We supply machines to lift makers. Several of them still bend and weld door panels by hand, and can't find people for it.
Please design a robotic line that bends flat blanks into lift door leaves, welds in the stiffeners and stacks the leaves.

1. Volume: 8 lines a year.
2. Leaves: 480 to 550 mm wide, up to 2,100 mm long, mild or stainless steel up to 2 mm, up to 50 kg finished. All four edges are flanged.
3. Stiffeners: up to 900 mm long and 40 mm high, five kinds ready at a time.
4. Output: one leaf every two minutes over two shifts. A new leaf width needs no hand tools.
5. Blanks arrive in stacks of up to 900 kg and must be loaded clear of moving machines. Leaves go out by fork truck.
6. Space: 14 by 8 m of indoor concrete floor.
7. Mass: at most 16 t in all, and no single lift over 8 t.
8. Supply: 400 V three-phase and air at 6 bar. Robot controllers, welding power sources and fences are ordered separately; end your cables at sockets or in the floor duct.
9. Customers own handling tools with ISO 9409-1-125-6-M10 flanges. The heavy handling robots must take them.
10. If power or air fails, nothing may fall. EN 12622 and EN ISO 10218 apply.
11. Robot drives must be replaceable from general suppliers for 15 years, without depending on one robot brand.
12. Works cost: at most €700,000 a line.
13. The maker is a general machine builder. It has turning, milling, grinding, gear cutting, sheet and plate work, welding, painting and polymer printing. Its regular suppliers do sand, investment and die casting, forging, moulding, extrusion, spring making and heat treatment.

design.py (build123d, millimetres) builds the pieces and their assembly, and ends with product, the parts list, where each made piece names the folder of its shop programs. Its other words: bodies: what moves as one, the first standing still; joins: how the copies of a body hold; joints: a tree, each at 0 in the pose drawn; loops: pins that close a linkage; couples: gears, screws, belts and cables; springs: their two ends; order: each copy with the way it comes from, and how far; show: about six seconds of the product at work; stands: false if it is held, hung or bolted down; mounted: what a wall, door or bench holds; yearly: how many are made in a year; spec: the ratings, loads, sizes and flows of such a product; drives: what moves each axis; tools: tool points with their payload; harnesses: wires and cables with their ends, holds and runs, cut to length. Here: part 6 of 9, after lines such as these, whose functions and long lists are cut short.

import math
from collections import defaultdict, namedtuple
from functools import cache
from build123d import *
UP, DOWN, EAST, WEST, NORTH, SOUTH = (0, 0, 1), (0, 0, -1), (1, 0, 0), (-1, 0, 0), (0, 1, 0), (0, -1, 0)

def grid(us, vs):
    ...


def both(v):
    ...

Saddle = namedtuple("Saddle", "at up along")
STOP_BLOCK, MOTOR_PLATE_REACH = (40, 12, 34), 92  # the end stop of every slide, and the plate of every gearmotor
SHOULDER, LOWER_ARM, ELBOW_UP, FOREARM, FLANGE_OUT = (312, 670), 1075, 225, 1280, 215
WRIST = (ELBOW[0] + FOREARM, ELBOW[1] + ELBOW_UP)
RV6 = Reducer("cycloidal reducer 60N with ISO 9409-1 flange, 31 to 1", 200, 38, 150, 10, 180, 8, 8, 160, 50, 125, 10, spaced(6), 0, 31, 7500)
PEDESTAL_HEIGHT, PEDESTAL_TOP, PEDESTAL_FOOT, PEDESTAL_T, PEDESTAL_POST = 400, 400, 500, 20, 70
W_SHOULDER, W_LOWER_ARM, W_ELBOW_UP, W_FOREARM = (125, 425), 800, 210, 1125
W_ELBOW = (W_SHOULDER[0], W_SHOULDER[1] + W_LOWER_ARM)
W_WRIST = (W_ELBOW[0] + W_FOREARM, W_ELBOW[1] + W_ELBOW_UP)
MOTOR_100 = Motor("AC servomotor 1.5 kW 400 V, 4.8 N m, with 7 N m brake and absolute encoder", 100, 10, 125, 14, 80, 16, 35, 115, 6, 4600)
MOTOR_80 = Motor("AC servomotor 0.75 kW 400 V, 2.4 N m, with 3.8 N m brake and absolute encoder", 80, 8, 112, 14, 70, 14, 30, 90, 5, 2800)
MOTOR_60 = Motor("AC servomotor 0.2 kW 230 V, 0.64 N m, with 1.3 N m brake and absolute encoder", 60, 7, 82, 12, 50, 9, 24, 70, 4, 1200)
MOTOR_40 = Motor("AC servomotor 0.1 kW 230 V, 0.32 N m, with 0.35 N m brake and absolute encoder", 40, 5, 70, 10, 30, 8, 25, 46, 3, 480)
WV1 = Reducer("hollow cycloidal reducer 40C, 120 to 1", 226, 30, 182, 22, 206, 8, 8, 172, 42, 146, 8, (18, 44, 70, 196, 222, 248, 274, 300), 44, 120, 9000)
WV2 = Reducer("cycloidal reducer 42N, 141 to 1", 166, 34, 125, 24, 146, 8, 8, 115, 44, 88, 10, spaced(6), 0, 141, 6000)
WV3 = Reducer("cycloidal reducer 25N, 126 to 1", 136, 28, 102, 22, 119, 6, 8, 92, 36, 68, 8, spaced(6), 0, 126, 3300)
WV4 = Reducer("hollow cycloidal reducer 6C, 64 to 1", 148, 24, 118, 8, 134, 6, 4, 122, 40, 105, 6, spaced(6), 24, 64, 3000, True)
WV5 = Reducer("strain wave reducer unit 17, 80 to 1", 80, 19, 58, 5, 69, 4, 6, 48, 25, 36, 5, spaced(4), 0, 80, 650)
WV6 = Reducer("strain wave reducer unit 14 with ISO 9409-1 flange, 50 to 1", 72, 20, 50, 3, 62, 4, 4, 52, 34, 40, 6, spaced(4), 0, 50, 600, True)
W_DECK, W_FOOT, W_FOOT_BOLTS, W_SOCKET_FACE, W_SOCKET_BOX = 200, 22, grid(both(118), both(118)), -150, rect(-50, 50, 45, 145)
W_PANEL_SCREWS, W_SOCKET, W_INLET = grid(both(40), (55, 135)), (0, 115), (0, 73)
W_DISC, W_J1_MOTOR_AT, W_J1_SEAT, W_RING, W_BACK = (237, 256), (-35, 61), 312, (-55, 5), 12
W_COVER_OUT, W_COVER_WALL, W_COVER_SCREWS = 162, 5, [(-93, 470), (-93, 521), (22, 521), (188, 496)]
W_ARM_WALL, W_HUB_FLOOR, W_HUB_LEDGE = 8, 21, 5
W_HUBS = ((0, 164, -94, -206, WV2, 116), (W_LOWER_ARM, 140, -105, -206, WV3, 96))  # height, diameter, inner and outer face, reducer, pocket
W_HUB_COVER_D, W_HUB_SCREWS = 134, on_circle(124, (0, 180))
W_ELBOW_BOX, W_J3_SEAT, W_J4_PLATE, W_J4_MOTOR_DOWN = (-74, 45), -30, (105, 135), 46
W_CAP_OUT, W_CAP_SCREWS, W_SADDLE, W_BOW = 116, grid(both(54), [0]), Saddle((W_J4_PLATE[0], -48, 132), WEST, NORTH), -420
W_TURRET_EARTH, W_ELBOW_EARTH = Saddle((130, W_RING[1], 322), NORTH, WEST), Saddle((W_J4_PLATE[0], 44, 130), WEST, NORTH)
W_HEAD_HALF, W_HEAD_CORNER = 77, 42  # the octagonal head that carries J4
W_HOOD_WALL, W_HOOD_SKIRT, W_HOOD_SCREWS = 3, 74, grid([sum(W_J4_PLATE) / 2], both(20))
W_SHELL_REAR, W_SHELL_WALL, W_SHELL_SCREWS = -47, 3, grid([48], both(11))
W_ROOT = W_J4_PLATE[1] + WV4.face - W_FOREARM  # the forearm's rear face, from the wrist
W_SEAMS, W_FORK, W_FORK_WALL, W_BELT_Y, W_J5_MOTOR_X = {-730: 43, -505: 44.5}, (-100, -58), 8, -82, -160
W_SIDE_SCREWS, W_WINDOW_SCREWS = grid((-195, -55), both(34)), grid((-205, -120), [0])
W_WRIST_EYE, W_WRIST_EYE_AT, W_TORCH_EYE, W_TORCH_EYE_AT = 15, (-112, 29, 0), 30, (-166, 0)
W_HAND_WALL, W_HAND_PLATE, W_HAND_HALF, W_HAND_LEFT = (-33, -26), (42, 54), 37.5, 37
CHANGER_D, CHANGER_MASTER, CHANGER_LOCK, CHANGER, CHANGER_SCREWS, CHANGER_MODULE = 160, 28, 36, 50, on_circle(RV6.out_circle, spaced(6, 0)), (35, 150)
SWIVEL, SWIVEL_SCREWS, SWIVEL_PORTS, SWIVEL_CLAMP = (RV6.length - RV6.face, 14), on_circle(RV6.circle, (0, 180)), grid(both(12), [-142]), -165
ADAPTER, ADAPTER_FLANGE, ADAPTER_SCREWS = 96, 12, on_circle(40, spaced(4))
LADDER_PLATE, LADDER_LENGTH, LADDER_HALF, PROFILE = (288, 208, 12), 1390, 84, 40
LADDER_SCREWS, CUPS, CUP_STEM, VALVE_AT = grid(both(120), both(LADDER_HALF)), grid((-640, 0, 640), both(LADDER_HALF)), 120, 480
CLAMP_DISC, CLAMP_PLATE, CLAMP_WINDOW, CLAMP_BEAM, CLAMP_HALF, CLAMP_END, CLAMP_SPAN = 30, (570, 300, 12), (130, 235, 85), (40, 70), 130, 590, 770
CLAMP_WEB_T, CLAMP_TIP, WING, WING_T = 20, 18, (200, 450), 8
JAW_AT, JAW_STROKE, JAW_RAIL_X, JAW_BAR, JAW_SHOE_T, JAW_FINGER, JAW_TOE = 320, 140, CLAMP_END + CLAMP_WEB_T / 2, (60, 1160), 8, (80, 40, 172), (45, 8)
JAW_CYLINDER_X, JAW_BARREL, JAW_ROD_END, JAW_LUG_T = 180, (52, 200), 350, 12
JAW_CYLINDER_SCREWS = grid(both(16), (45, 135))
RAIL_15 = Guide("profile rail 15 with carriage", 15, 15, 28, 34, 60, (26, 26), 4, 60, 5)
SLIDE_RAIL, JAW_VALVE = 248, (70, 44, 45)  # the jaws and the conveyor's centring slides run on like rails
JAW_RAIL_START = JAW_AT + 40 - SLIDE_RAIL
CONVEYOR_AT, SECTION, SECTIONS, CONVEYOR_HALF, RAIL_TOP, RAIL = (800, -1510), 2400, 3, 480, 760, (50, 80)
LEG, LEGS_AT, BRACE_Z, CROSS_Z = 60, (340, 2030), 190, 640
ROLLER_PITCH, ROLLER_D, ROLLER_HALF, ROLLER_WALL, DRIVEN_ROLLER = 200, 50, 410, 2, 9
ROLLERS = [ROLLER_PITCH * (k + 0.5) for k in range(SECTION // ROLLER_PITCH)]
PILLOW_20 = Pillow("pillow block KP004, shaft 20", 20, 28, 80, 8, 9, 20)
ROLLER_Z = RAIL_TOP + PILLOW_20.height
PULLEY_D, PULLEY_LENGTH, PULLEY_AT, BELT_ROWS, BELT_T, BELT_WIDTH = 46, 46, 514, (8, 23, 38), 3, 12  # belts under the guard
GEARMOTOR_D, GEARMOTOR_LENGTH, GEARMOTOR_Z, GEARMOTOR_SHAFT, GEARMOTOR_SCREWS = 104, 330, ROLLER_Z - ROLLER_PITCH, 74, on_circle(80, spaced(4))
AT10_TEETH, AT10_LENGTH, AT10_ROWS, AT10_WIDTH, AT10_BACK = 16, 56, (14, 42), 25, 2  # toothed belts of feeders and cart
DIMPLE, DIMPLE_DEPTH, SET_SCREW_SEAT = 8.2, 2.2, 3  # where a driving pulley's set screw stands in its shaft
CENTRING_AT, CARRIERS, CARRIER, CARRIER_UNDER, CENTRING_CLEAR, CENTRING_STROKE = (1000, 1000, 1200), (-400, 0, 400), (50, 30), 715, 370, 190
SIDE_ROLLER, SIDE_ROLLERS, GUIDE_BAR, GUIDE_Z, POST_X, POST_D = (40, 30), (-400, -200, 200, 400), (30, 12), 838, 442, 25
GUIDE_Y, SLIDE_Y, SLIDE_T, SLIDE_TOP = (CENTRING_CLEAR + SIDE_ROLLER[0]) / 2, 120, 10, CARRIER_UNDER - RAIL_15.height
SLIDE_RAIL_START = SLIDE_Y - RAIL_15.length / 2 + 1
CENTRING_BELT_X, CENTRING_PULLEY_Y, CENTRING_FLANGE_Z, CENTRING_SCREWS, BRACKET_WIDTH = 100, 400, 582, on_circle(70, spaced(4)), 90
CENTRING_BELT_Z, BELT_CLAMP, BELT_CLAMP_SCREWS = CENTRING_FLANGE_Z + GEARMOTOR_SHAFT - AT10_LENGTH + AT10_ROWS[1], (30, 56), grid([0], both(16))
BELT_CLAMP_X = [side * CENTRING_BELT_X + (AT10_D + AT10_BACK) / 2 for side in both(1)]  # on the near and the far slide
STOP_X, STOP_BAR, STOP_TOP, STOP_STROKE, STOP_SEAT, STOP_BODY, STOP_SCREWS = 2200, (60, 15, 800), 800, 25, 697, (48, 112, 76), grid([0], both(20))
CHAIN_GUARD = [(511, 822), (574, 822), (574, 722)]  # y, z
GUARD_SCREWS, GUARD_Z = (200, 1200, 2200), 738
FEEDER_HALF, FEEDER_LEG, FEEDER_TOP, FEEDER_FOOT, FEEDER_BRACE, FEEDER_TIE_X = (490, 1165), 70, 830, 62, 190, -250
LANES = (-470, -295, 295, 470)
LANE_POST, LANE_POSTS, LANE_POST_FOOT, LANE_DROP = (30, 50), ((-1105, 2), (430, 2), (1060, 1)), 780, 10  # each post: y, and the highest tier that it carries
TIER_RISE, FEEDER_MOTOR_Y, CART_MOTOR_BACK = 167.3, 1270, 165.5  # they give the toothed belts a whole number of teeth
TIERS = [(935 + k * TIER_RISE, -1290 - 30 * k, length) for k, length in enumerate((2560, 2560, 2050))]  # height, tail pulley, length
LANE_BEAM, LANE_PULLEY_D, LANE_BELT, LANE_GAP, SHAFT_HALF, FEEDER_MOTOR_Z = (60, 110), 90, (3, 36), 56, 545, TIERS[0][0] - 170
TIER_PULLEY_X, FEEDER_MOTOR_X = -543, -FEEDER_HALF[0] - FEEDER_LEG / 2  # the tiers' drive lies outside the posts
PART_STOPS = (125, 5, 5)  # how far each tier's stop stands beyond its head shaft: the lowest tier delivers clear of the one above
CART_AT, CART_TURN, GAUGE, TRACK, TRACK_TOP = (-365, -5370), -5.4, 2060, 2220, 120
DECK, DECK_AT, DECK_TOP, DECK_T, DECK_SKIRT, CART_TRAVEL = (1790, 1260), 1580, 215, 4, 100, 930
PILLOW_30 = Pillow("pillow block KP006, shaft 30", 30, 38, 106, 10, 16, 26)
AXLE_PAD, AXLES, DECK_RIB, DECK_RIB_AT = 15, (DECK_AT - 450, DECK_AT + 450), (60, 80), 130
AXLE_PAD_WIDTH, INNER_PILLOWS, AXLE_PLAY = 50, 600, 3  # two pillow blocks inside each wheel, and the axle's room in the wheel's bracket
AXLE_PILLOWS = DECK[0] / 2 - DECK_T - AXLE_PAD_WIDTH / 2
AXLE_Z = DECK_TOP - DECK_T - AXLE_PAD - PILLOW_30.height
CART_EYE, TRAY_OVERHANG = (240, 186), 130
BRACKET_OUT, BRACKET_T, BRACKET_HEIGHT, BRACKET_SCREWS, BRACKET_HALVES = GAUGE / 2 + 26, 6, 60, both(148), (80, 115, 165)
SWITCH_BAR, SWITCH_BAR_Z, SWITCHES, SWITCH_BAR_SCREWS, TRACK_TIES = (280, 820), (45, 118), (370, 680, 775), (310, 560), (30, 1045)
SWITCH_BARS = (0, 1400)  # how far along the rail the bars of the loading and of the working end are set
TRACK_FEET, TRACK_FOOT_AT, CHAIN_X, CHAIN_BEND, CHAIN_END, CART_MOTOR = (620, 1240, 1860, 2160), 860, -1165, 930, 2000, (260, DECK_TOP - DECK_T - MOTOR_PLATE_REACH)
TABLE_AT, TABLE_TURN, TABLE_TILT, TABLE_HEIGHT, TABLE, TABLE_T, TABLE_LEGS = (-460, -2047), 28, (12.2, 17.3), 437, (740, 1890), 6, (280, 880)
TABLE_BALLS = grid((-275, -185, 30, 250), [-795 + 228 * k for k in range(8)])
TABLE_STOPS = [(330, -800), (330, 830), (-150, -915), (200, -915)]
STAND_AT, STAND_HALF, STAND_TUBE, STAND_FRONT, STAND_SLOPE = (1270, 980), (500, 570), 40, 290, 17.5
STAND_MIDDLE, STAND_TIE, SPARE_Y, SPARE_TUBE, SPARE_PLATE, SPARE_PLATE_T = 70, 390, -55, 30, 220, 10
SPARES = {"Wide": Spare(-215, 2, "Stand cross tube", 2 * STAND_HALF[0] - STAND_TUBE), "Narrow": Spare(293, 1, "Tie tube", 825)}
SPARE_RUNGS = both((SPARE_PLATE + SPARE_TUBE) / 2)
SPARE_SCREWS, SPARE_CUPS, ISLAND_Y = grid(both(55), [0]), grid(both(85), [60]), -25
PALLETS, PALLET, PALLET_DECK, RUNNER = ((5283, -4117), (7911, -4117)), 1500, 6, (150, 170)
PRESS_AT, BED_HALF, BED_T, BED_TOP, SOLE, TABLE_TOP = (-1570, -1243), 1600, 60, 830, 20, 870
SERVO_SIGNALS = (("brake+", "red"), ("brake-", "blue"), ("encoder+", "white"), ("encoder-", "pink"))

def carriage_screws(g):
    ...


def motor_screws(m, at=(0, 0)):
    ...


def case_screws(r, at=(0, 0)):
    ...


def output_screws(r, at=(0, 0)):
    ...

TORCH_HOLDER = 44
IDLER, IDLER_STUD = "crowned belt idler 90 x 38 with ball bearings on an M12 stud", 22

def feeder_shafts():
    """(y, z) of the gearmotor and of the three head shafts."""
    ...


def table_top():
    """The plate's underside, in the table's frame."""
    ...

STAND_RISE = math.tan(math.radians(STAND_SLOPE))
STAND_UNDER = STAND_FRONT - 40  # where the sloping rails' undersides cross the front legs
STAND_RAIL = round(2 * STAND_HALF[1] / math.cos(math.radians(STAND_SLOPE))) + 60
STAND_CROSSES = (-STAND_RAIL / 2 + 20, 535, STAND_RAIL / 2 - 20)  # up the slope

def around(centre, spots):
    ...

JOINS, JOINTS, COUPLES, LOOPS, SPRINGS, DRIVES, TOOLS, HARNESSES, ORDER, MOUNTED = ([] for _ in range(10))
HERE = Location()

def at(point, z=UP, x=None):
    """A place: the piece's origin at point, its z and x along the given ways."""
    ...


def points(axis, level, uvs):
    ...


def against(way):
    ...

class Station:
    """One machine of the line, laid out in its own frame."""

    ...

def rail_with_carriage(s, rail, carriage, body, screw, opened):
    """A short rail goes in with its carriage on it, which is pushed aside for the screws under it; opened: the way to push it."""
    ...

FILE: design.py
def welding_arm(name, x, y, heading):
    s, arm = Station(name, Pos(x, y, PEDESTAL_HEIGHT) * Rot(0, 0, heading)), {}
    s.aside()
    foot = s.put("Pedestal foot", Pos(0, 0, -PEDESTAL_HEIGHT))
    posts = s.each("Pedestal post", [Pos(*uv, PEDESTAL_T - PEDESTAL_HEIGHT) for uv in grid(both(160), both(160))], weld=foot)
    s.put("Pedestal top", Pos(0, 0, -PEDESTAL_T), weld=posts)
    MOUNTED.append(foot)
    arm["base"] = s.put("Welder base")
    s.screws(16, 55, points("z", W_FOOT, W_FOOT_BOLTS), UP)
    j1, out = Pos(0, 0, W_DECK), {}
    _, out["J1"] = s.reducer("W1 reducer", WV1, j1, None, "turret", UP)
    arm["turret"] = s.put("Welder turret", body="turret")
    arm["earths"] = {"turret": s.earth_post(W_TURRET_EARTH, "turret")}
    s.on_output(WV1, j1, W_DISC[1] - W_DISC[0] - 5, "turret")
    arm["J1"] = s.motor("J1", "Shoulder motor", MOTOR_100, (*W_J1_MOTOR_AT, W_J1_SEAT), DOWN, EAST, "turret", "W1 input gear", travel=300)
    j2 = at((W_SHOULDER[0], W_RING[0], W_SHOULDER[1]), SOUTH)
    _, out["J2"] = s.reducer("W2 reducer", WV2, j2, "turret", "lower arm", SOUTH, engage=15)
    arm["J2"] = s.motor("J2", "Shoulder motor", MOTOR_100, (W_SHOULDER[0], W_RING[1], W_SHOULDER[1]), SOUTH, DOWN, "turret", "W2 input gear")
    arm["lower arm"] = s.put("Welder lower arm", Pos(W_SHOULDER[0], 0, W_SHOULDER[1]), SOUTH, 100, "lower arm")
    s.on_output(WV2, j2, W_HUB_FLOOR - 5, "lower arm", 100)
    elbow = Pos(W_ELBOW[0], 0, W_ELBOW[1])
    s.aside()
    arm["elbow"] = s.put("Welder elbow", elbow, body="elbow")
    arm["elbow tie"] = s.saddle(W_SADDLE, "elbow", elbow)
    arm["earths"]["elbow"] = s.earth_post(W_ELBOW_EARTH, "elbow", elbow)
    j3 = elbow * at((0, W_ELBOW_BOX[0], 0), SOUTH)
    _, out["J3"] = s.reducer("W3 reducer", WV3, j3, "elbow", "lower arm", SOUTH)
    s.fit("elbow case", NORTH, 200)
    s.on_output(WV3, j3, W_HUB_FLOOR - 5, "lower arm", 100)
    arm["J3"] = s.motor("J3", "Elbow motor", MOTOR_80, (W_ELBOW[0], W_J3_SEAT, W_ELBOW[1]), SOUTH, UP, "elbow", "W3 input gear", engage=12)
    j4 = elbow * at((W_J4_PLATE[1], 0, W_ELBOW_UP), EAST)
    _, out["J4"] = s.reducer("W4 reducer", WV4, j4, "elbow", "forearm", EAST, W_J4_PLATE[1] - W_J4_PLATE[0])
    arm["J4"] = s.motor("J4", "Roll motor", MOTOR_60, (W_ELBOW[0] + W_J4_PLATE[0], 0, W_WRIST[1] - W_J4_MOTOR_DOWN), EAST, NORTH, "elbow", "W4 input gear")
    wrist = Pos(W_WRIST[0], 0, W_WRIST[1])
    arm["forearm"] = s.put("Welder forearm", wrist, EAST, 100, "forearm")
    s.on_output(WV4, j4, 10, "forearm", then=lambda place: (0, 3 * place.position.Y, 3 * (place.position.Z - W_WRIST[1])))
    arm["J5"] = s.motor("J5", "Hand motor", MOTOR_40, (W_WRIST[0] + W_J5_MOTOR_X, W_FORK[1], W_WRIST[1]), SOUTH, WEST, "forearm", engage=7)
    j5 = wrist * at((0, W_FORK[1], 0), NORTH)
    _, out["J5"], in5 = s.reducer("W5 reducer", WV5, j5, "forearm", "hand", NORTH, more=[("W5 input gear", "J5 input")])
    pulleys = [s.put("Wrist pulley", wrist * at((px, W_BELT_Y, 0), SOUTH), SOUTH, 40, body, press=on) for px, body, on in ((W_J5_MOTOR_X, "J5 rotor", arm["J5"][1]), (0, "J5 input", in5))]
    belt = s.belt("Wrist belt", wrist * at((W_J5_MOTOR_X, W_BELT_Y, 0), SOUTH), "forearm")
    side = wrist * at((0, W_FORK[0] - 1, 0), SOUTH)
    s.put("Belt cover", side, SOUTH, 30, "forearm")
    s.screws(4, 12, points("z", 2, W_SIDE_SCREWS), UP, "forearm", side)
    arm["hand"] = s.put("Welder wrist", wrist, NORTH, 100, "hand")
    s.on_output(WV5, j5, W_HAND_WALL[1] - W_HAND_WALL[0], "hand")
    j6 = wrist * at((W_HAND_PLATE[1], 0, 0), EAST)
    _, out["J6"] = s.unit([("W6 reducer case", "hand"), ("W6 reducer output", "flange")], j6, EAST, 60)
    s.screws(4, 20, points("z", W_HAND_PLATE[0] - W_HAND_PLATE[1], case_screws(WV6)), DOWN, "hand", j6, then=lambda place: (0, 150, 0))
    s.aside()
    six = at((W_WRIST[0] + W_HAND_PLATE[0], 0, W_WRIST[1]), EAST, NORTH)
    stator, rotor = s.unit([("Hand motor stator", "hand"), ("Hand motor rotor", "J6 rotor")], six)
    arm["J6"] = stator, rotor, s.put("W6 input gear", six, EAST, 40, "J6 rotor", press=rotor)
    s.socket("J6", stator, MOTOR_40, six)
    s.fit("J6 motor", [(-34, 0, 0), (0, 150, 0)])
    s.screws(3, 12, points("z", -MOTOR_40.flange, motor_screws(MOTOR_40)), DOWN, "hand", six, then=lambda place: (0, 6 * place.position.Y + 110, 6 * (place.position.Z - W_WRIST[1])))
    s.put("Wrist shell", wrist, NORTH, 100, "hand")
    s.screws(4, 12, points("y", W_HAND_LEFT + W_SHELL_WALL, W_SHELL_SCREWS), NORTH, "hand", wrist)
    s.put("Torch holder", j6 * Pos(0, 0, WV6.face), EAST, 50, "flange")
    s.on_output(WV6, j6, 8, "flange")
    torch = arm["torch"] = s.put("Torch", j6 * Pos(0, 0, WV6.face + TORCH_HOLDER), EAST, 50, "flange")
    arm["eyes"] = []
    for z, _, _, outer, _, _ in W_HUBS:
        cover = at((W_SHOULDER[0], outer + W_HUB_LEDGE, W_SHOULDER[1] + z), SOUTH)
        lid = s.put("Welder hub cover", cover, SOUTH, 30, "lower arm")
        s.screws(4, 12, points("z", 2, W_HUB_SCREWS), UP, "lower arm", cover)
        arm["eyes"].append(s.grommet("Sheet grommet", cover * Pos(0, 0, 2), lid, "lower arm"))
    arm["J1 eye"] = s.grommet("W1 grommet", Pos(0, 0, W_DISC[1]), arm["turret"], "turret")
    arm["J4 eye"] = s.grommet("W4 grommet", elbow * at((W_J4_PLATE[0], 0, W_ELBOW_UP), WEST), arm["elbow"], "elbow")
    arm["wrist eye"] = s.grommet("Small grommet", wrist * at(W_WRIST_EYE_AT, EAST), arm["forearm"], "forearm")
    s.put("Shoulder cover", HERE, NORTH, 200, "turret")
    s.screws(5, 20, points("y", W_RING[1] - W_BACK, W_COVER_SCREWS), SOUTH, "turret", deep=40)
    s.put("Elbow cap", elbow, NORTH, 100, "elbow")
    s.screws(4, 16, points("y", W_ELBOW_BOX[1] + 8, W_CAP_SCREWS), NORTH, "elbow", elbow, 70)
    s.put("Elbow hood", elbow, UP, 260, "elbow")
    s.screws(4, 12, points("z", W_ELBOW_UP + W_HEAD_HALF + W_HOOD_WALL, W_HOOD_SCREWS), UP, "elbow", elbow)
    lid = wrist * at((0, 55, 0), SOUTH)
    arm["torch eye"] = s.grommet("Sheet grommet", wrist * at((W_TORCH_EYE_AT[0], 55, 0), NORTH), s.put("Motor lid", lid, NORTH, 30, "forearm"), "forearm")
    s.screws(4, 12, points("y", 55, W_WINDOW_SCREWS), NORTH, "forearm", wrist)
    s.aside()
    arm["panel"] = s.put("Welder socket panel", at((W_SOCKET_FACE - 3, 0, 0), EAST))
    arm["socket"] = s.put("Base socket", at((W_SOCKET_FACE, *W_SOCKET), WEST), WEST, 30)
    s.put("Socket nut", at((W_SOCKET_FACE, *W_SOCKET), EAST), EAST, 30)
    arm["inlet"] = s.put("Welding inlet", at((W_SOCKET_FACE, *W_INLET), WEST), WEST, 30)
    s.put("Switch nut", at((W_SOCKET_FACE, *W_INLET), EAST), EAST, 30)
    s.fit("socket panel", WEST, 60)
    s.screws(6, 12, points("x", W_SOCKET_FACE - 3, W_PANEL_SCREWS), WEST)
    s.joint("J1", None, "turret", (0, 0, W_DECK + 15), UP, (-170, 170))
    s.joint("J2", "turret", "lower arm", (W_SHOULDER[0], -70, W_SHOULDER[1]), NORTH, (-90, 155))
    s.joint("J3", "lower arm", "elbow", (W_ELBOW[0], -90, W_ELBOW[1]), SOUTH, (-85, 175))
    s.joint("J4", "elbow", "forearm", (W_WRIST[0] + W_ROOT - 25, 0, W_WRIST[1]), EAST, (-170, 170))
    s.joint("J5", "forearm", "hand", (W_WRIST[0], -48, W_WRIST[1]), NORTH, (-135, 135))
    s.joint("J6", "hand", "flange", (W_WRIST[0] + W_HAND_PLATE[1] + 10, 0, W_WRIST[1]), EAST, (-200, 200))
    s.joint("J5 input", "forearm", "J5 input", (W_WRIST[0], -50, W_WRIST[1]), SOUTH)
    s.joint("J6 rotor", "hand", "J6 rotor", (W_WRIST[0] + W_HAND_PLATE[0], 0, W_WRIST[1]), EAST)
    for j, r in (("J1", WV1), ("J2", WV2), ("J3", WV3), ("J4", WV4), ("J6", WV6)):
        s.couple(f"{j} rotor", j, (arm[j][2], out[j]), ratio=-r.ratio, unit=True)
    s.couple("J5 input", "J5", (in5, out["J5"]), ratio=WV5.ratio, unit=True)
    s.couple("J5 rotor", "J5 input", pulleys, belt=belt)
    for j, rated, peak, speed in (("J1", 460, 1150, 210), ("J2", 540, 1350, 190), ("J3", 240, 600, 210), ("J4", 32, 80, 400), ("J5", 18, 45, 400), ("J6", 8, 18, 600)):
        s.drive(j, arm[j], rated, peak, speed)
    TOOLS.append({"on": torch, "at": s.spot((0, 0, WV6.face + TORCH_HOLDER + 60), j6), "payload_kg": 4})
    welder_harness(s, arm)
    s.fit("robot", UP, 3000)


def gripper_frame():
    """Its long side lies across the forearm."""
    return Pos(WRIST[0], 0, WRIST[1] - FLANGE_OUT) * Rot(0, 0, 90)


def tool_changer(s, arm):
    """Its halves come locked together; the robot's half is screwed on through the other. Gives the tool's half and the flange's place."""
    face = at((WRIST[0], 0, WRIST[1] - FLANGE_OUT), DOWN)
    swivel, _, tool = s.unit([("Changer swivel", "hand"), ("Changer robot half", "flange"), ("Changer tool half", "flange")], face, DOWN, 100)
    s.screws(10, 30, points("z", 16, output_screws(RV6)), UP, place=face, deep=40)
    s.screws(8, 30, points("z", SWIVEL[1] - 9, SWIVEL_SCREWS), UP, "hand", face, 40)
    arm["swivel"] = swivel, face
    return tool, face


def tool_lines(s, word, changer, valve, g, socket, port, out, way, lengths, signals, after=None):
    """Lead and hose from the changer's tool half to the gripper's valve; g: the frame whose -x side the changer's module lies on."""
    start = lambda y: (-CHANGER_MODULE[1], y, -(CHANGER + CHANGER_MASTER) / 2)
    for kind, y, spot, length in zip(("lead", "hose"), both(24), (socket, port), lengths):
        h = Harness(s, f"{word} {kind}", after)
        h.end("changer", changer, "lead" if kind == "lead" else "fitting", start(y), WEST, g)
        h.end("valve", valve, "M12 4" if kind == "lead" else "fitting", spot, out, g)
        h.run("changer", length, *((u, v + y, w) for u, v, w in way), "valve", cover=None, place=g)
        if kind == "lead":
            h.cable("4x0.25 robot cable", "changer", "valve", control_cores(0.5, *signals))
        else:
            h.hose("changer", "valve")


def ladder_gripper(s, arm):
    s.body, g = "flange", gripper_frame()
    (changer, face), under = tool_changer(s, arm), -ADAPTER - LADDER_PLATE[2]
    s.put("Gripper adapter", face * Pos(0, 0, CHANGER), DOWN, 100)
    s.screws(10, 30, points("z", CHANGER + ADAPTER_FLANGE, CHANGER_SCREWS), UP, place=face, deep=40)
    s.aside()
    rails = s.each("Ladder rail", [g * at((-LADDER_LENGTH / 2, y, under - PROFILE / 2), EAST) for y in both(LADDER_HALF)])
    ends = both((LADDER_LENGTH - PROFILE) / 2)
    s.each("Ladder rung", [g * at((x, LADDER_HALF - PROFILE / 2, under - PROFILE / 2), SOUTH) for x in ends])
    for side, way in ((1, NORTH), (-1, SOUTH)):
        s.screws(8, 70, points("y", side * (LADDER_HALF + PROFILE / 2), grid(ends, [under - PROFILE / 2 + z for z in both(11)])), way, place=g)
    arm["gripper"] = s.put("Ladder plate", g * Pos(0, 0, under))
    s.screws(8, 25, points("z", -ADAPTER, LADDER_SCREWS), UP, place=g)
    arm["cups"] = s.each("Suction cup", [g * Pos(x, y, under - PROFILE) for x, y in CUPS], DOWN, 40)
    ejector = s.put("Vacuum generator", g * Pos(-VALVE_AT, 0, under), UP, 60)
    tool_lines(s, "gripper", changer, ejector, g, (20 - VALVE_AT, -12, under + 46), (45 - VALVE_AT, 12, under + 46), UP, [(-260, 0, -15), (-390, 0, 35)], (360, 360), ("valve", "switch"))
    s.screws(6, 16, points("z", under + 5, grid([-VALVE_AT], both(LADDER_HALF))), UP, place=g)
    cup_hoses(s, ejector, arm["cups"], rails, g, under)
    s.fit("gripper", DOWN, 200)
    s.screws(10, 30, points("z", under, ADAPTER_SCREWS), DOWN, place=g, deep=40)
    s.body = None


def clamp_gripper(s, arm):
    s.body, g = "flange", gripper_frame()
    (changer, face), under = tool_changer(s, arm), -CHANGER - CLAMP_DISC - CLAMP_PLATE[2]
    low, flank = under - CLAMP_BEAM[1], CLAMP_HALF + CLAMP_BEAM[0] / 2
    s.put("Clamp gripper disc", face * Pos(0, 0, CHANGER), DOWN, 100)
    s.aside()
    beams = s.each("Clamp gripper beam", [g * at((-CLAMP_END, y, under - CLAMP_BEAM[1] / 2), EAST) for y in both(CLAMP_HALF)])
    arm["gripper"] = s.put("Clamp gripper plate", g * Pos(0, 0, under), weld=beams)
    halves = (("near jaw", g * Rot(0, 0, 180), beams[0]), ("far jaw", g, beams[1]))
    turn = lambda h, way: tuple((h * Pos(*way)).position - h.position)
    for word, h, beam in halves:
        s.put("Clamp gripper end", h * at((CLAMP_END, 0, low), EAST), turn(h, EAST), 50, weld=beams)
        wing = s.put("Gripper wing", h * Pos(0, 0, low - WING_T), DOWN, 50, weld=beam)
        s.each("Wing gusset", [h * at((x - WING_T / 2, flank, low), EAST) for x in both(WING[0] / 2 - 8)], turn(h, NORTH), 400, weld=[wing, beam])
        s.put("Cylinder bracket", h * Pos(JAW_CYLINDER_X, 0, low - WING_T), DOWN, 50, weld=beams)
    valve = s.put("Jaw valve", g * Pos(0, 0, under), DOWN, 100)
    s.screws(5, 12, points("z", under - 5, grid([0], both(32))), DOWN, place=g, deep=40)
    tool_lines(s, "gripper", changer, valve, g, (-JAW_VALVE[0] / 2, -10, under - 25), (-JAW_VALVE[0] / 2, 12, under - 25), WEST, [(-205, 0, -78)], (215, 250), ("valve", "switch"), "@" + s.called("gripper"))
    axis_z = low - WING_T - JAW_BARREL[0] / 2
    shoe_z, outer, lug_y = low - RAIL_15.height - JAW_SHOE_T, JAW_AT + JAW_BAR[0] / 2, JAW_AT - JAW_BAR[0] / 2 - JAW_LUG_T
    for word, h, _ in halves:
        for x in both(JAW_RAIL_X):
            rail_with_carriage(s, *(h * at((x, y, low), NORTH) for y in (JAW_RAIL_START, JAW_AT)), word, 20, -1)
        s.aside()
        jaw = s.put("Jaw bar", h * at((-JAW_BAR[1] / 2, JAW_AT, shoe_z - JAW_BAR[0] / 2), EAST), body=word)
        shoes = [h * Pos(x, JAW_AT, shoe_z) * Rot(0, 0, 180 * (x < 0)) for x in both(JAW_RAIL_X)]
        fingers = [h * Pos(x, outer + JAW_FINGER[1] / 2, shoe_z + JAW_SHOE_T - JAW_FINGER[2]) for x in both(JAW_RAIL_X)]
        for shoe, place in zip(s.each("Jaw shoe", shoes, body=word, weld=jaw), fingers):
            finger = s.put("Jaw finger", place, turn(h, NORTH), 100, word, weld=[jaw, shoe])
            s.put("Jaw toe", place * Pos(0, 0, -JAW_TOE[1]), DOWN, 40, word, weld=finger)
        s.put("Jaw lug", h * at((JAW_CYLINDER_X, lug_y, axis_z), NORTH, WEST), turn(h, SOUTH), 50, word, weld=jaw)
        barrel = h * at((JAW_CYLINDER_X, lug_y - JAW_ROD_END, axis_z), NORTH, WEST)
        cylinder = s.unit([("Jaw cylinder", "flange"), ("Jaw cylinder rod", word)], barrel, turn(h, SOUTH), 40)
        s.fit(word, DOWN, 100)
        s.screws(4, 12, [tuple((shoe * Pos(*uv)).position) for shoe in shoes for uv in carriage_screws(RAIL_15)], DOWN, word)
        s.screws(6, 16, points("y", JAW_BARREL[0] / 2 + WING_T, JAW_CYLINDER_SCREWS), NORTH, place=barrel, deep=80)
        s.joint(word, "flange", word, tuple((h * Pos(0, JAW_AT, shoe_z - 25)).position), turn(h, SOUTH), (0, JAW_STROKE), "slide")
        s.drive(word, cylinder, 630, 750, 200, brake=False)
        jaw_hoses(s, word, valve, cylinder[0], h, under, axis_z)
    s.fit("gripper", DOWN, 200)
    s.screws(10, 60, points("z", -under, CHANGER_SCREWS), UP, place=face, deep=100)
    s.body = None


def locked_pulley(s, piece, place, way, travel, body, seat=0):
    """A pulley pushed onto a 20 mm shaft, and its set screw."""
    name = s.put(piece, place, way, travel, body)
    s.set_screw(8, 12, place, PILLOW_20.shaft - 2 * seat, {"Belt pulley": PULLEY_LENGTH / 2, "Toothed pulley": AT10_LENGTH / 2, "Head pulley": 0}[piece], body)
    return name


def gearmotor(s, word, body, place, pulley="Toothed pulley", length=AT10_LENGTH):
    """A gearmotor behind its plate, with a pulley on its shaft; place is its flange."""
    way = tuple((place * Pos(*UP)).position - place.position)
    parts = s.unit([("Gearmotor", body), ("Gearmotor shaft", word)], place, against(way), GEARMOTOR_SHAFT + 6)
    s.screws(8, 20, points("z", 8, GEARMOTOR_SCREWS), UP, body, place)
    wheel = locked_pulley(s, pulley, place * Pos(0, 0, GEARMOTOR_SHAFT - length), way, 60, word, SET_SCREW_SEAT)
    s.joint(word, body, word, tuple((place * Pos(0, 0, -30)).position), way)
    return parts, wheel


def belt_between(s, piece, a, b, axis, body=None):
    return s.belt(piece, at(a, axis, tuple(Vector(b) - Vector(a))), body)


SLIDES = {"near slide": Rot(0, 0, 180), "far slide": HERE}


def carrier(s, x, top, rails):
    return s.put("Guide carrier", at((x, CONVEYOR_HALF - RAIL[0] / 2, top - CARRIER[1] / 2), SOUTH), weld=rails)


def centring_frame(s, middle, rails):
    """What is welded into the conveyor's frame."""
    ends = (SLIDE_RAIL_START - 1 - STOP_BLOCK[2], SLIDE_RAIL_START + SLIDE_RAIL + 1)
    for x in CARRIERS:
        tube = carrier(s, middle.position.X + x, CARRIER_UNDER + CARRIER[1], rails)
        if x:
            s.each("Stop block", [middle * at((x, side * y, CARRIER_UNDER - STOP_BLOCK[1] / 2), (0, side, 0)) for side in both(1) for y in ends], DOWN, 40, weld=tube)
    for side, rail in zip(both(1), rails):
        spot = (CENTRING_BELT_X - side * BRACKET_WIDTH / 2, side * CENTRING_PULLEY_Y, CENTRING_FLANGE_Z)
        s.put("Pulley bracket", middle * at(spot, (side, 0, 0), (0, side, 0)), UP, 250, weld=rail)


def centring_drive(s, middle):
    """Each slide is clamped to one run of the belt, so that the two move alike toward the middle."""
    flange, post = (middle * Pos(CENTRING_BELT_X, y, CENTRING_FLANGE_Z) for y in both(CENTRING_PULLEY_Y))
    motor = s.unit([("Centring motor", None), ("Centring motor shaft", "centring motor")], flange, DOWN, 100)
    s.screws(6, 16, points("z", 6, CENTRING_SCREWS), UP, place=flange)
    pulley = locked_pulley(s, "Toothed pulley", flange * Pos(0, 0, GEARMOTOR_SHAFT - AT10_LENGTH), UP, 60, "centring motor", SET_SCREW_SEAT)
    _, idler = s.unit([("Idler stud", None), ("Toothed idler", "centring idler")], post * Pos(0, 0, 6), UP, 60)
    s.screws(6, 16, points("z", 0, CENTRING_SCREWS), DOWN, place=post)
    level, clamps = (0, 0, CENTRING_BELT_Z - CENTRING_FLANGE_Z), []
    s.joint("centring motor", None, "centring motor", tuple((flange * Pos(0, 0, -30)).position), UP)
    s.joint("centring idler", None, "centring idler", tuple((post * Pos(*level)).position), UP)
    for (word, turn), side, clamp_x in zip(SLIDES.items(), both(1), BELT_CLAMP_X):
        h = middle * turn
        for x in CARRIERS[::2]:
            rail_with_carriage(s, *(h * at((x, y, CARRIER_UNDER), NORTH) for y in (SLIDE_RAIL_START, SLIDE_Y)), word, 16, 1)
        s.aside()
        s.put("Centring slide", h * Pos(0, 0, SLIDE_TOP - SLIDE_T), body=word)
        seat = h * Pos(clamp_x, SLIDE_Y, SLIDE_TOP - SLIDE_T)
        clamps.append(s.put("Belt clamp", seat, DOWN, 40, word))
        s.screws(8, 20, points("z", SLIDE_T, BELT_CLAMP_SCREWS), UP, word, seat)
        s.fit(word, DOWN, 300)
        s.screws(4, 16, [(x + u, SLIDE_Y + v, SLIDE_TOP - SLIDE_T) for x in CARRIERS[::2] for u, v in carriage_screws(RAIL_15)], DOWN, word, h)
        s.each("Guide post", [h * Pos(x, GUIDE_Y, SLIDE_TOP) for x in both(POST_X)], UP, 200, word)
        s.screws(8, 25, points("z", SLIDE_TOP - SLIDE_T, grid(both(POST_X), [GUIDE_Y])), DOWN, word, h)
        s.joint(word, None, word, tuple((h * Pos(0, SLIDE_Y, SLIDE_TOP)).position), (0, side, 0), (0, CENTRING_STROKE), "slide")
    belt = s.belt("Centring belt", flange * at(level, UP, NORTH), None)
    s.couple("centring idler", "centring motor", (idler, pulley), belt=belt)
    s.couple("centring motor", "near slide", (pulley, clamps[0]), belt=belt, ratio=360 / (10 * AT10_TEETH))
    s.couple("far slide", "centring motor", (clamps[1], pulley), belt=belt, ratio=10 * AT10_TEETH / 360)
    # 9 N m on a pulley of 25.5 mm; the brake keeps the leaf clamped while it is welded.
    s.drive("near slide", motor, 350, 1000, 250)
    foot = middle * Pos(CENTRING_BELT_X, -CENTRING_PULLEY_Y, 0)
    single_cable(s, "centring motor cable", (motor[0], "lead", tuple((flange * Pos(0, 0, -182)).position), DOWN), (None, "open", tuple((foot * Pos(0, 30, 8)).position), UP), (400,),
                 "8x0.5 screened cable", [*three_phase(0.9), *((net, k + 5, k + 5, colour, 0.3) for k, (net, colour) in enumerate(SERVO_SIGNALS))])


def centring_rails(s, middle):
    """They lie over the rollers, and their side rollers reach down between them."""
    for word, turn in SLIDES.items():
        h, spots = middle * turn, grid(SIDE_ROLLERS, [GUIDE_Y])
        s.aside()
        s.put("Guide rail", h * at((-POST_X - 20, GUIDE_Y, GUIDE_Z), EAST), body=word)
        for n, uv in enumerate(spots):
            body, place = f"{word} roller {n + 1}", h * Pos(*uv, GUIDE_Z)
            s.unit([("Side roller stud", word), ("Side roller", body)], place, DOWN, 40)
            s.joint(body, word, body, tuple((place * Pos(0, 0, -17)).position), UP)
        s.nuts(8, points("z", GUIDE_Z + GUIDE_BAR[1], spots), UP, word, h)
        s.fit(f"{word} rail", UP, 100)
        s.screws(8, 25, points("z", GUIDE_Z + GUIDE_BAR[1], grid(both(POST_X), [GUIDE_Y])), UP, word, h)


def end_stop(s, cross):
    """The bar rises between the last two rollers and holds the leaf in its station."""
    seat = Pos(STOP_X, 0, STOP_SEAT)
    cylinder = s.unit([("Stop cylinder", None), ("Stop cylinder plate", "stop")], seat, UP, 150)
    s.screws(8, 20, points("z", -4, STOP_SCREWS), DOWN, place=seat, deep=CARRIER[1])
    s.put("Stop bar", at((STOP_X, STOP_BAR[2] / 2, STOP_TOP - STOP_BAR[1]), SOUTH), UP, 100, "stop")
    s.screws(8, 25, points("z", STOP_TOP, around((STOP_X, 0), STOP_SCREWS)), UP, "stop")
    s.joint("stop", None, "stop", (STOP_X, 0, RAIL_TOP), UP, (0, STOP_STROKE), "slide")
    s.drive("stop", cylinder, 400, 480, 200, brake=False)
    y, z, x = STOP_BODY[1] / 2 + 15, STOP_SEAT + 48, LEGS_AT[1] + 23
    for word, by, side, kind, cores in (("stop valve lead", "lead", -1, "5x0.25 cable", control_cores(0.2, "stop valve", "stop up", "stop down")), ("stop air hose", "fitting", 1, "PU hose 6x4", None)):
        v, level = y + side * 8, CROSS_Z - side * 10
        single_cable(s, word, (cylinder[0], by, (STOP_X - 14, v, z), WEST), (None, "open", (x + 40 + side * 15, 410, 8), UP),
                     (270, (STOP_X - 85, v + 15, z - 15), (x + 12, 170, level + 25), "cross tube", 730, (x + 15, 380, level - 40)), kind, cores, [("cross tube", cross, (x, 250 + side * 15, level), NORTH)], cylinder[0])


def conveyor(k):
    s = Station(f"Conveyor {k + 1}", Pos(CONVEYOR_AT[0] + k * SECTION, CONVEYOR_AT[1], 0))
    sides, corners = both(CONVEYOR_HALF), grid(LEGS_AT, both(CONVEYOR_HALF))
    s.aside()
    feet = s.each("Leg foot", [Pos(*uv, 0) for uv in corners])
    legs = s.each("Conveyor leg", [Pos(*uv, 8) for uv in corners])
    crosses = s.each("Conveyor cross tube", [at((x, CONVEYOR_HALF - LEG / 2, z), SOUTH) for x in LEGS_AT for z in (BRACE_Z, CROSS_Z)], UP, 700)
    braces = s.each("Conveyor brace", [at((LEGS_AT[0] + LEG / 2, y, BRACE_Z), EAST) for y in sides], UP, 600)
    rails = s.each("Conveyor rail", [at((1, y, RAIL_TOP - RAIL[1] / 2), EAST) for y in sides])
    for n, leg in enumerate(legs):
        s.join("weld", leg, feet[n], *crosses[n // 2 * 2:n // 2 * 2 + 2], braces[n % 2], rails[n % 2])
    MOUNTED.extend(feet)
    middle = Pos(CENTRING_AT[k], 0, 0)
    centring_frame(s, middle, rails)
    carrier(s, STOP_X, STOP_SEAT, rails)
    flange_y = PULLEY_AT + PULLEY_LENGTH - GEARMOTOR_SHAFT
    flange = at((ROLLERS[DRIVEN_ROLLER], flange_y, GEARMOTOR_Z), NORTH, WEST)
    s.put("Motor plate", flange, NORTH, 100, weld=rails[1])
    s.each("Guard post", [at((x + 1, CONVEYOR_HALF + RAIL[0] / 2, GUARD_Z), NORTH) for x in GUARD_SCREWS], NORTH, 100, weld=rails[1])
    motor, motor_pulley = gearmotor(s, "motor", None, flange, "Belt pulley", PULLEY_LENGTH)
    centring_drive(s, middle)
    end_stop(s, crosses[3])
    pulleys, blocks = [], []
    for n, x in enumerate(ROLLERS):
        body, pair = f"roller {n + 1}", [at((x, y, ROLLER_Z), SOUTH) for y in sides]
        s.aside()
        tube = s.put("Roller tube", at((x, -ROLLER_HALF, ROLLER_Z), NORTH), body=body)
        stubs = [s.put(piece, at((x, way[1] * ROLLER_HALF, ROLLER_Z), way), way, 30, body, weld=tube) for piece, way in (("Roller stub", SOUTH), ("Roller drive stub", NORTH))]
        s.pillows("Pillow block", PILLOW_20, pair, stubs, body, None, [SOUTH, NORTH])
        pulleys.append(locked_pulley(s, "Belt pulley", at((x, PULLEY_AT, ROLLER_Z), NORTH), NORTH, 60, body))
        s.fit(body, UP, 200)
        s.joint(body, None, body, (x, -CONVEYOR_HALF, ROLLER_Z), NORTH)
        blocks += pair
    s.pillow_screws(PILLOW_20, blocks, None, 11)
    for n, x in enumerate(ROLLERS[:-1]):
        belt = s.belt("Roller belt", at((x, PULLEY_AT + BELT_ROWS[n % 2], ROLLER_Z), NORTH), None)
        follower, driver = (n, n + 1) if n < DRIVEN_ROLLER else (n + 1, n)
        s.couple(f"roller {follower + 1}", f"roller {driver + 1}", (pulleys[follower], pulleys[driver]), belt=belt)
    belt = s.belt("Roller belt", at((ROLLERS[DRIVEN_ROLLER], PULLEY_AT + BELT_ROWS[2], GEARMOTOR_Z), NORTH, UP), None)
    s.couple(f"roller {DRIVEN_ROLLER + 1}", "motor", (pulleys[DRIVEN_ROLLER], motor_pulley), belt=belt)
    centring_rails(s, middle)
    s.put("Belt guard", at((1, 0, 0), EAST), NORTH, 100)
    s.screws(6, 16, points("y", CHAIN_GUARD[1][0] + 1, [(x + 1, GUARD_Z) for x in GUARD_SCREWS]), NORTH)
    # The flat belts pass 3 N m, twice what a 60 kg panel asks, and slip if a roller is held.
    s.drive("motor", motor, 45, 90, 420, brake=False)
    beside = LEGS_AT[1] - 24
    gearmotor_cable(s, motor[0], flange, (None, "open", (beside, -380, 8), UP), (330, "upper", 805, (beside, -370, 520), (beside - 10, -380, 200)), [("upper", crosses[3], (beside, -150, CROSS_Z), SOUTH)])
    s.fit("section", UP, 1000)


def feeder(name, x, y):
    s, (hx, hy) = Station(name, Pos(x, y, 0)), FEEDER_HALF
    corners, top = grid(both(hx), both(hy)), FEEDER_TOP - 25
    s.aside()
    plates = s.each("Feeder foot plate", [Pos(*uv, FEEDER_FOOT) for uv in corners])
    legs = s.each("Feeder leg", [Pos(*uv, FEEDER_FOOT + 15) for uv in corners])
    sides = s.each("Feeder side tube", [at((u, hy - FEEDER_LEG / 2, z), SOUTH) for u in both(hx) for z in (FEEDER_BRACE, top)], UP, 800)
    ends = s.each("Feeder end tube", [at((FEEDER_LEG / 2 - hx, v, z), EAST) for v in both(hy) for z in (FEEDER_BRACE, top)], UP, 800)
    for n, leg in enumerate(legs):
        s.join("weld", leg, plates[n], *sides[n // 2 * 2:n // 2 * 2 + 2], *ends[n % 2 * 2:n % 2 * 2 + 2])
    outside = hx + 25
    posts = {(side, v): s.put("Tall lane post" if last == 2 else "Short lane post", Pos(side * (outside + LANE_POST[0] / 2), v, LANE_POST_FOOT), (side, 0, 0), 100, weld=sides[2 + side])
             for side in both(1) for v, last in LANE_POSTS}
    stools = [s.each("Lane pad", [at((u - 35, v, FEEDER_TOP + 20), EAST) for u in LANES[1:3]], weld=tube) for v, tube in zip(both(hy), ends[1::2])]
    shafts = feeder_shafts()
    flange = at((FEEDER_MOTOR_X, *shafts[0]), WEST, DOWN)
    s.put("Motor plate", flange, WEST, 100, weld=legs[1])
    for t, (z, tail, length) in enumerate(TIERS):
        head, level = tail + length, z - PILLOW_20.height
        beams = s.each("Short lane beam" if t == 2 else "Long lane beam", [at((u, head - LANE_GAP, z - LANE_DROP), SOUTH) for u in LANES], UP, 500)
        for u, beam in zip(LANES, beams):
            s.put("Tail plate", at((u - LANE_BEAM[0] / 2 + 2, tail, z), EAST), SOUTH, 200, weld=beam)
        for side, outer, inner in ((-1, beams[0], beams[1]), (1, beams[3], beams[2])):
            flank = LANES[3] + LANE_BEAM[0] / 2
            for v, last in LANE_POSTS:
                if t <= last:
                    s.put("Lane pad", Pos(side * (flank + outside) / 2, v, z - LANE_DROP - 40), UP, 500, weld=[outer, posts[side, v]])
                    s.put("Lane tie", at((side * (LANES[2] + LANE_BEAM[0] / 2), v, z - LANE_DROP), (side, 0, 0)), UP, 500, weld=[outer, inner])
            if t == 0:
                s.join("weld", inner, *(pair[side > 0] for pair in stools))
            s.put("Head plate", at((side * flank, head, level - 8 * (side > 0)), (0, 0, side), (side, 0, 0)), (side, 0, 0), 100, weld=outer)
            s.put("Part stop", at((side * (LANES[2] - LANE_BEAM[0] / 2 - 2) - 2, head + PART_STOPS[t], z), EAST), (-side, 0, 0), 100, weld=inner)
    MOUNTED.extend(s.each("Levelling foot", [Pos(*uv, 0) for uv in corners], DOWN, 60))
    motor, driver = gearmotor(s, "motor", None, flange)
    before = "motor"
    for t, ((z, tail, length), belt_piece) in enumerate(zip(TIERS, ("Lower tier belt", "Lower tier belt", "Upper tier belt"))):
        body, head = f"tier {t + 1}", tail + length
        pair = [at((u, head, z), EAST) for u in both(LANES[3] + LANE_BEAM[0] / 2 + 22)]
        s.aside()
        shaft = s.put("Head shaft", at((TIER_PULLEY_X - AT10_LENGTH, head, z), EAST), body=body)
        drums = {u: locked_pulley(s, "Head pulley", at((u, head, z), EAST), EAST if u > 0 else WEST, 300, body) for u in sorted(LANES, key=abs)}
        s.pillows("Pillow block", PILLOW_20, pair, [shaft, shaft], body, None, [WEST, EAST])
        wheel = locked_pulley(s, "Toothed pulley", at((TIER_PULLEY_X - AT10_LENGTH, head, z), EAST), WEST, 100, body, SET_SCREW_SEAT)
        s.fit(body, [(0, 0, 2), (0, 900, 0)])
        s.pillow_screws(PILLOW_20, pair, None, 21, lambda place: (place.position.X, 0, 0))
        bolts = grid([place.position.X for place in pair], [head + v for v in both(PILLOW_20.bolts / 2)])
        s.nuts(PILLOW_20.screw, points("z", z - PILLOW_20.height - 8, bolts), DOWN, travel=20)
        s.joint(body, None, body, tuple(pair[0].position), EAST)
        row = TIER_PULLEY_X - AT10_ROWS[1 - t % 2]
        s.couple(body, before, (wheel, driver), belt=belt_between(s, belt_piece, (row, *shafts[t]), (row, *shafts[t + 1]), EAST))
        for n, u in enumerate(LANES):
            lane = f"tail {t + 1}{'abcd'[n]}"
            _, idler = s.unit([("Tail pulley stud", None), ("Tail pulley", lane)], at((u - 20, tail, z), EAST), [(IDLER_STUD + 2, 0, 0), (0, -300, 0)])
            s.nuts(12, [(u - 28, tail, z)], WEST, travel=20)
            s.joint(lane, None, lane, (u, tail, z), EAST)
            s.couple(lane, body, (idler, drums[u]), belt=belt_between(s, "Short lane belt" if t == 2 else "Long lane belt", (u, tail, z), (u, head, z), EAST))
        before, driver = body, wheel
    s.drive("motor", motor, 45, 90, 420, brake=False)
    gearmotor_cable(s, motor[0], flange, (None, "open", (-410, hy - 70, 8), UP), (735, (-90, hy + 85, 680), (-100, hy + 20, 320), "brace", 345, (-385, hy - 50, 190)),
                    [on_saddle("brace", s.saddle(Saddle((FEEDER_TIE_X, hy, FEEDER_BRACE + 25), UP, EAST)), 7)])
    s.fit("frame", UP, 1500)

def cart():
    s, sides = Station("Cart", Pos(*CART_AT, 0) * Rot(0, 0, CART_TURN)), both(GAUGE / 2)
    s.aside()
    feet, ties = [], []
    for y in TRACK_TIES:
        feet += s.each("Rail foot", [at((x, y + 85, 20), SOUTH) for x in both(TRACK_FOOT_AT)])
        ties.append(s.put("Track tie", at((25 - GAUGE / 2, y, 45), EAST), weld=feet[-2:]))
    pads = [s.each("Rail foot", [at((x - 85, y, 20), EAST) for y in TRACK_FEET]) for x in sides]
    rails = [s.put("Track rail", at((x, TRACK, TRACK_TOP / 2 + 20), SOUTH), weld=[*ties, *row]) for x, row in zip(sides, pads)]
    MOUNTED.extend(feet + pads[0] + pads[1])
    for x, rail in zip(sides, rails):
        s.each("Track lug", [Pos(x, y, 40) for y in (-5, TRACK + 5)], weld=rail)
    bearers = s.each("Track lug", [at((CHAIN_X - 45, y, 65), EAST) for y in (200, 1000, 2000)], weld=rails[0])
    s.put("Chain tray", at((CHAIN_X, TRACK - TRAY_OVERHANG, 70), SOUTH), weld=bearers)
    flank = GAUGE / 2 + 25
    # Each bar's switches, from the loading end on; those marked slow and near bring the cart down to a creep before it stops
    leads = {"switch lead": ("cart stop", "cart slow", "cart near"), "work switch lead": ("work slow", "work stop", "work overrun")}
    for along, (word, signals) in zip(SWITCH_BARS, leads.items()):
        switches, lead = s.put("Switch bar", Pos(flank, along, 0), EAST, 50), along + SWITCH_BAR[1] - 15
        s.screws(6, 16, points("x", flank + 10, grid([along + y for y in SWITCH_BAR_SCREWS], [TRACK_TOP / 2 + 20])), EAST)
        single_cable(s, word, (switches, "lead", (flank + 10, lead, 58), EAST), (None, "open", (flank + 75, lead, 4), UP), (105,), "5x0.25 cable", control_cores(0.1, *signals))
    s.fit("track", UP, 400)
    s.aside()
    s.body = "deck"
    deck = s.put("Cart deck", at((DECK_T - DECK[0] / 2, DECK_AT, 0), EAST))
    cheeks = s.each("Cart side", [at((x, DECK_AT, 0), EAST) for x in (-DECK[0] / 2, DECK[0] / 2 - DECK_T)], weld=deck)
    under = DECK_TOP - DECK_T
    ribs = s.each("Deck rib", [at((DECK_T - DECK[0] / 2, DECK_AT + y, under - DECK_RIB[1] / 2), EAST) for y in both(DECK_RIB_AT)], DOWN, 150, weld=deck)
    pillows = (*both(AXLE_PILLOWS), *both(INNER_PILLOWS))
    for y, rib, turn in zip(AXLES, ribs, (180, 0)):
        plates = s.each("Axle pad", [Pos(x, y, under - AXLE_PAD) * Rot(0, 0, turn) for x in pillows], DOWN, 150, weld=[deck, rib])
        for pad, cheek in zip(plates, cheeks):
            s.join("weld", pad, cheek)
    motor_y = AXLES[1] - CART_MOTOR_BACK
    flange = at((CART_MOTOR[0], motor_y, CART_MOTOR[1]), EAST)
    s.put("Motor plate", flange, DOWN, 150, weld=deck)
    s.put("Chain arm", Pos(0, CHAIN_END - 40, 207), WEST, 100, weld=cheeks[0])
    eye_y, eye_z = DECK_AT + CART_EYE[0], CART_EYE[1]
    s.grommet("Sheet grommet", at((-DECK[0] / 2, eye_y, eye_z), WEST), cheeks[0], "deck")
    motor, driver = gearmotor(s, "motor", "deck", flange)
    wheels, blocks, wheel_x = [], [], CART_MOTOR[0] + GEARMOTOR_SHAFT - AT10_LENGTH
    for n, y in enumerate(AXLES):
        body, seats = f"axle {n + 1}", [at((x, y, AXLE_Z), EAST, SOUTH) for x in pillows]
        inserts = [s.unit([("Axle bearing housing", "deck"), ("Axle bearing insert", body)], place, DOWN, 150)[1] for place in seats]
        if n:
            hub = at((wheel_x, y, AXLE_Z), EAST, DOWN)
            driven = s.put("Axle pulley", hub, DOWN, 150, body)
        axle = s.put("Cart axle", at((-BRACKET_OUT - BRACKET_T, y, AXLE_Z), EAST), EAST, 2200, body, press=inserts)
        if n:
            s.set_screw(8, 12, hub, PILLOW_30.shaft - 2 * SET_SCREW_SEAT, AT10_LENGTH / 2, body)
        hubs = [at((x, y, AXLE_Z), way, DOWN) for x, way in zip(sides, (WEST, EAST))]
        wheels.append([s.put("Cart wheel", place, tuple(Plane(place).z_dir), 100, body, press=axle) for place in hubs])
        for place in hubs:
            s.set_screw(8, 12, place, PILLOW_30.shaft, -46, body)
        for way in (WEST, EAST):
            seat, spots = at((way[0] * DECK[0] / 2, y, AXLE_Z - BRACKET_HEIGHT / 2), UP, (0, -way[0], 0)), grid(BRACKET_SCREWS, [BRACKET_HEIGHT / 2])
            s.put("Wheel bracket", seat, way, 200)
            s.screws(8, 20, points("y", BRACKET_T, spots), NORTH, place=seat)
            s.nuts(8, points("y", -DECK_T, spots), SOUTH, place=seat, travel=20)
        s.joint(body, "deck", body, (AXLE_PILLOWS, y, AXLE_Z), WEST)
        blocks += seats
    s.pillow_screws(PILLOW_30, blocks, "deck", 14)
    row = wheel_x + AT10_LENGTH / 2
    s.couple("motor", "axle 2", (driver, driven), belt=belt_between(s, "Cart belt", (row, motor_y, CART_MOTOR[1]), (row, AXLES[1], AXLE_Z), EAST, "deck"))
    s.body = None
    s.fit("carriage", UP, 400)
    _, chain = s.step([s.copy("Energy chain lower run", at((CHAIN_X, CHAIN_BEND, 107), NORTH), None), s.copy("Energy chain upper run", Pos(CHAIN_X, 0, 72), "deck")], [(0, -400, 0), (0, 0, 300)], 0)
    gearmotor_cable(s, motor[0], flange, (chain, "M17 4", (CHAIN_X + 30, eye_y, eye_z), EAST), (1015, (-400, 1850, 135), (-700, eye_y, 178), (-900, eye_y, eye_z)), [])
    s.screws(5, 20, points("z", 84, [(CHAIN_X + x, 1330) for x in both(15)]), UP, deep=35, then=lambda place: (-200, 0, 0))
    s.nuts(5, points("z", 70, [(CHAIN_X + x, 1330) for x in both(15)]), DOWN, travel=20)
    s.screws(6, 16, points("z", 213, [(CHAIN_X + x, CHAIN_END - 40) for x in both(15)]), UP, "deck")
    s.joint("travel", None, "deck", (0, DECK_AT, TRACK_TOP), SOUTH, (0, CART_TRAVEL), "slide", lifts_off=True)
    for n in range(2):
        s.couple(f"axle {n + 1}", "travel", (wheels[n][0], rails[0]), friction=True)
    s.drive("travel", motor, 950, 1900, 280, brake=False)


def ball_table():
    s, top, (lx, ly) = Station("Table", Pos(*TABLE_AT, 0) * Rot(0, 0, TABLE_TURN)), table_top(), TABLE_LEGS
    s.aside()
    sides = s.each("Table base side", [at((x, ly + 60, 20), SOUTH) for x in both(lx)])
    s.each("Cross arm", [at((20 - lx, y, 20), EAST) for y in both(ly)], weld=sides)
    MOUNTED.extend(sides)
    legs = [s.put(f"Table {word} leg", Pos(sx * lx, sy * ly, 40), weld=sides[sx > 0]) for word, sx, sy in (("low", 1, -1), ("front", -1, -1), ("rear", 1, 1), ("high", -1, 1))]
    deck = s.put("Table plate", top, weld=legs)
    for side in both(1):
        s.put("Table rib", top * at((side * (TABLE[0] / 2 - 15), TABLE[1] / 2 - 10, -20), SOUTH), (side, 0, -0.4), 200, weld=deck)
    normal = tuple(Plane(top).z_dir)
    s.each("Ball unit", [top * Pos(*uv, TABLE_T) for uv in TABLE_BALLS], normal, 40)
    s.each("Edge stop", [top * Pos(*uv, TABLE_T) for uv in TABLE_STOPS], normal, 40)
    s.screws(8, 70, points("z", TABLE_T + 52, TABLE_STOPS), UP, place=top)
    s.nuts(8, points("z", 0, TABLE_STOPS), DOWN, place=top, travel=70)
    s.fit("frame", UP, 900)


def gripper_stand():
    s, (hx, hy) = Station("Stand", Pos(*STAND_AT, 0)), STAND_HALF
    slope = Pos(0, 0, STAND_UNDER + hy * STAND_RISE) * Rot(STAND_SLOPE, 0, 0)
    normal = tuple(Plane(slope).z_dir)
    s.aside()
    legs = []
    for piece, y in (("Stand front leg", -hy), ("Stand rear leg", hy)):
        for x in both(hx):
            foot = s.put("Leg foot", Pos(x, y, 0) * Rot(0, 0, 90))
            legs.append(s.put(piece, Pos(x, y, 8), weld=foot))
            MOUNTED.append(foot)
    for n in range(2):
        s.put("Stand cross tube", at((STAND_TUBE / 2 - hx, both(hy)[n], 50), EAST), weld=legs[2 * n:2 * n + 2], travel=700)
        s.put("Stand side tube", at((both(hx)[n], hy - STAND_TUBE / 2, 50), SOUTH), weld=legs[n::2], travel=700)
    rails = [s.put("Stand rail", slope * at((x, STAND_RAIL / 2, STAND_TUBE / 2), SOUTH), weld=legs[n::2]) for n, x in enumerate(both(hx))]
    crosses = s.each("Stand cross tube", [slope * at((STAND_TUBE / 2 - hx, y, 20), EAST) for y in (*(SPARE_Y + v for v in SPARE_RUNGS), *STAND_CROSSES)], normal, weld=rails)
    middle = s.put("Stand rail", slope * at((STAND_MIDDLE, STAND_RAIL / 2, 35 + STAND_TUBE / 2), SOUTH), normal, weld=crosses)
    s.put("Wide rung", slope * at((STAND_MIDDLE + STAND_TUBE / 2, STAND_TIE, STAND_TUBE + SPARE_TUBE / 2), EAST), normal, weld=[middle, rails[1]])
    for spare in SPARES.values():
        reach, below = (spare.plates * SPARE_PLATE - STOP_BLOCK[0]) / 2 - 1, SPARE_Y + SPARE_RUNGS[0] - (SPARE_TUBE + STOP_BLOCK[1]) / 2
        s.each("Stop block", [slope * Pos(spare.x + u, below, 20) for u in both(reach)], normal, weld=crosses[0])
    s.fit("frame", UP, 900)
    for size, spare in SPARES.items():
        spare_gripper(s, size, slope * Pos(spare.x, SPARE_Y, 35), normal)


def spare_gripper(s, size, g, normal):
    """Arm A couples to its changer half and lifts it straight off the slope."""
    s.body, (_, plates, side, length) = f"{size.lower()} gripper", SPARES[size]
    half, columns = plates * SPARE_PLATE / 2, [(k - (plates - 1) / 2) * SPARE_PLATE for k in range(plates)]
    ends = [g * Rot(0, 0, turn) * Pos(0, (length - SPARE_PLATE) / 2 - SPARE_TUBE, 4) for turn in (180, 0)]
    s.aside()
    sides = s.each(side, [g * at((u, length / 2, SPARE_TUBE / 2), SOUTH) for u in both(half + SPARE_TUBE / 2)])
    rungs = s.each(f"{size} rung", [g * at((-half, v, SPARE_TUBE / 2), EAST) for v in (*both((length - SPARE_TUBE) / 2), *SPARE_RUNGS)], normal, weld=sides)
    for end, rung, pair in zip(ends, rungs, (sides[::-1], sides)):
        for u, beside in zip(columns, pair):
            s.put("Spare gripper plate", end * Pos(u, 0, 0), normal, weld=[rung, beside])
    s.put("Spare gripper plate", g * Pos(0, 0, SPARE_TUBE - SPARE_PLATE_T), normal, weld=rungs[2:])
    flange = g * Pos(0, 0, SPARE_TUBE + CHANGER) * Rot(0, 0, 90)
    changer = s.put("Changer tool half", flange * Rot(0, 0, -90) * at((0, 0, 0), DOWN), normal, 100)
    s.screws(10, 30, points("z", SPARE_TUBE - SPARE_PLATE_T, CHANGER_SCREWS), DOWN, place=g)
    islands = []
    for end in ends:
        seat, places = end * Pos(0, ISLAND_Y, SPARE_PLATE_T), [end * Pos(u + x, y, 0) for u, (x, y) in zip((columns[0], columns[-1]), SPARE_CUPS)]
        island = s.put("Valve island", seat, normal, 100)
        s.screws(6, 16, points("z", 8, SPARE_SCREWS), UP, place=seat, deep=80)
        islands.append((island, seat, list(zip(s.each("Suction cup", places, against(normal), 40), places))))
    s.fit(s.body, normal, 300)
    s.joint(s.body, None, s.body, tuple(g.position), normal, (0, 200), "slide", loose=True)
    spare_gripper_lines(s, s.body, changer, flange, islands, g)
    s.body = None


def pallet(n, x, y):
    s = Station(f"Pallet {n}", Pos(x, y, 0))
    w, h = RUNNER
    s.aside()
    spots = (w / 2, PALLET / 2, PALLET - w / 2)
    runners = s.each("Pallet runner", [at((u, PALLET - 3, h / 2), SOUTH) for u in spots])
    for u, runner in zip(spots, runners):
        for v, way in ((3, SOUTH), (PALLET, NORTH)):
            s.put("Runner cap", at((u, v, h / 2), SOUTH), way, 50, weld=runner)
    s.put("Pallet deck", Pos(0, 0, h), weld=runners)
    s.fit("frame", UP, 300)
    MOUNTED.extend(runners)


def lengthwise(half=BED_HALF, x=0, z=0):
    """Places a bar drawn in (x, z) along the bed."""
    return at((x, half, z), SOUTH)
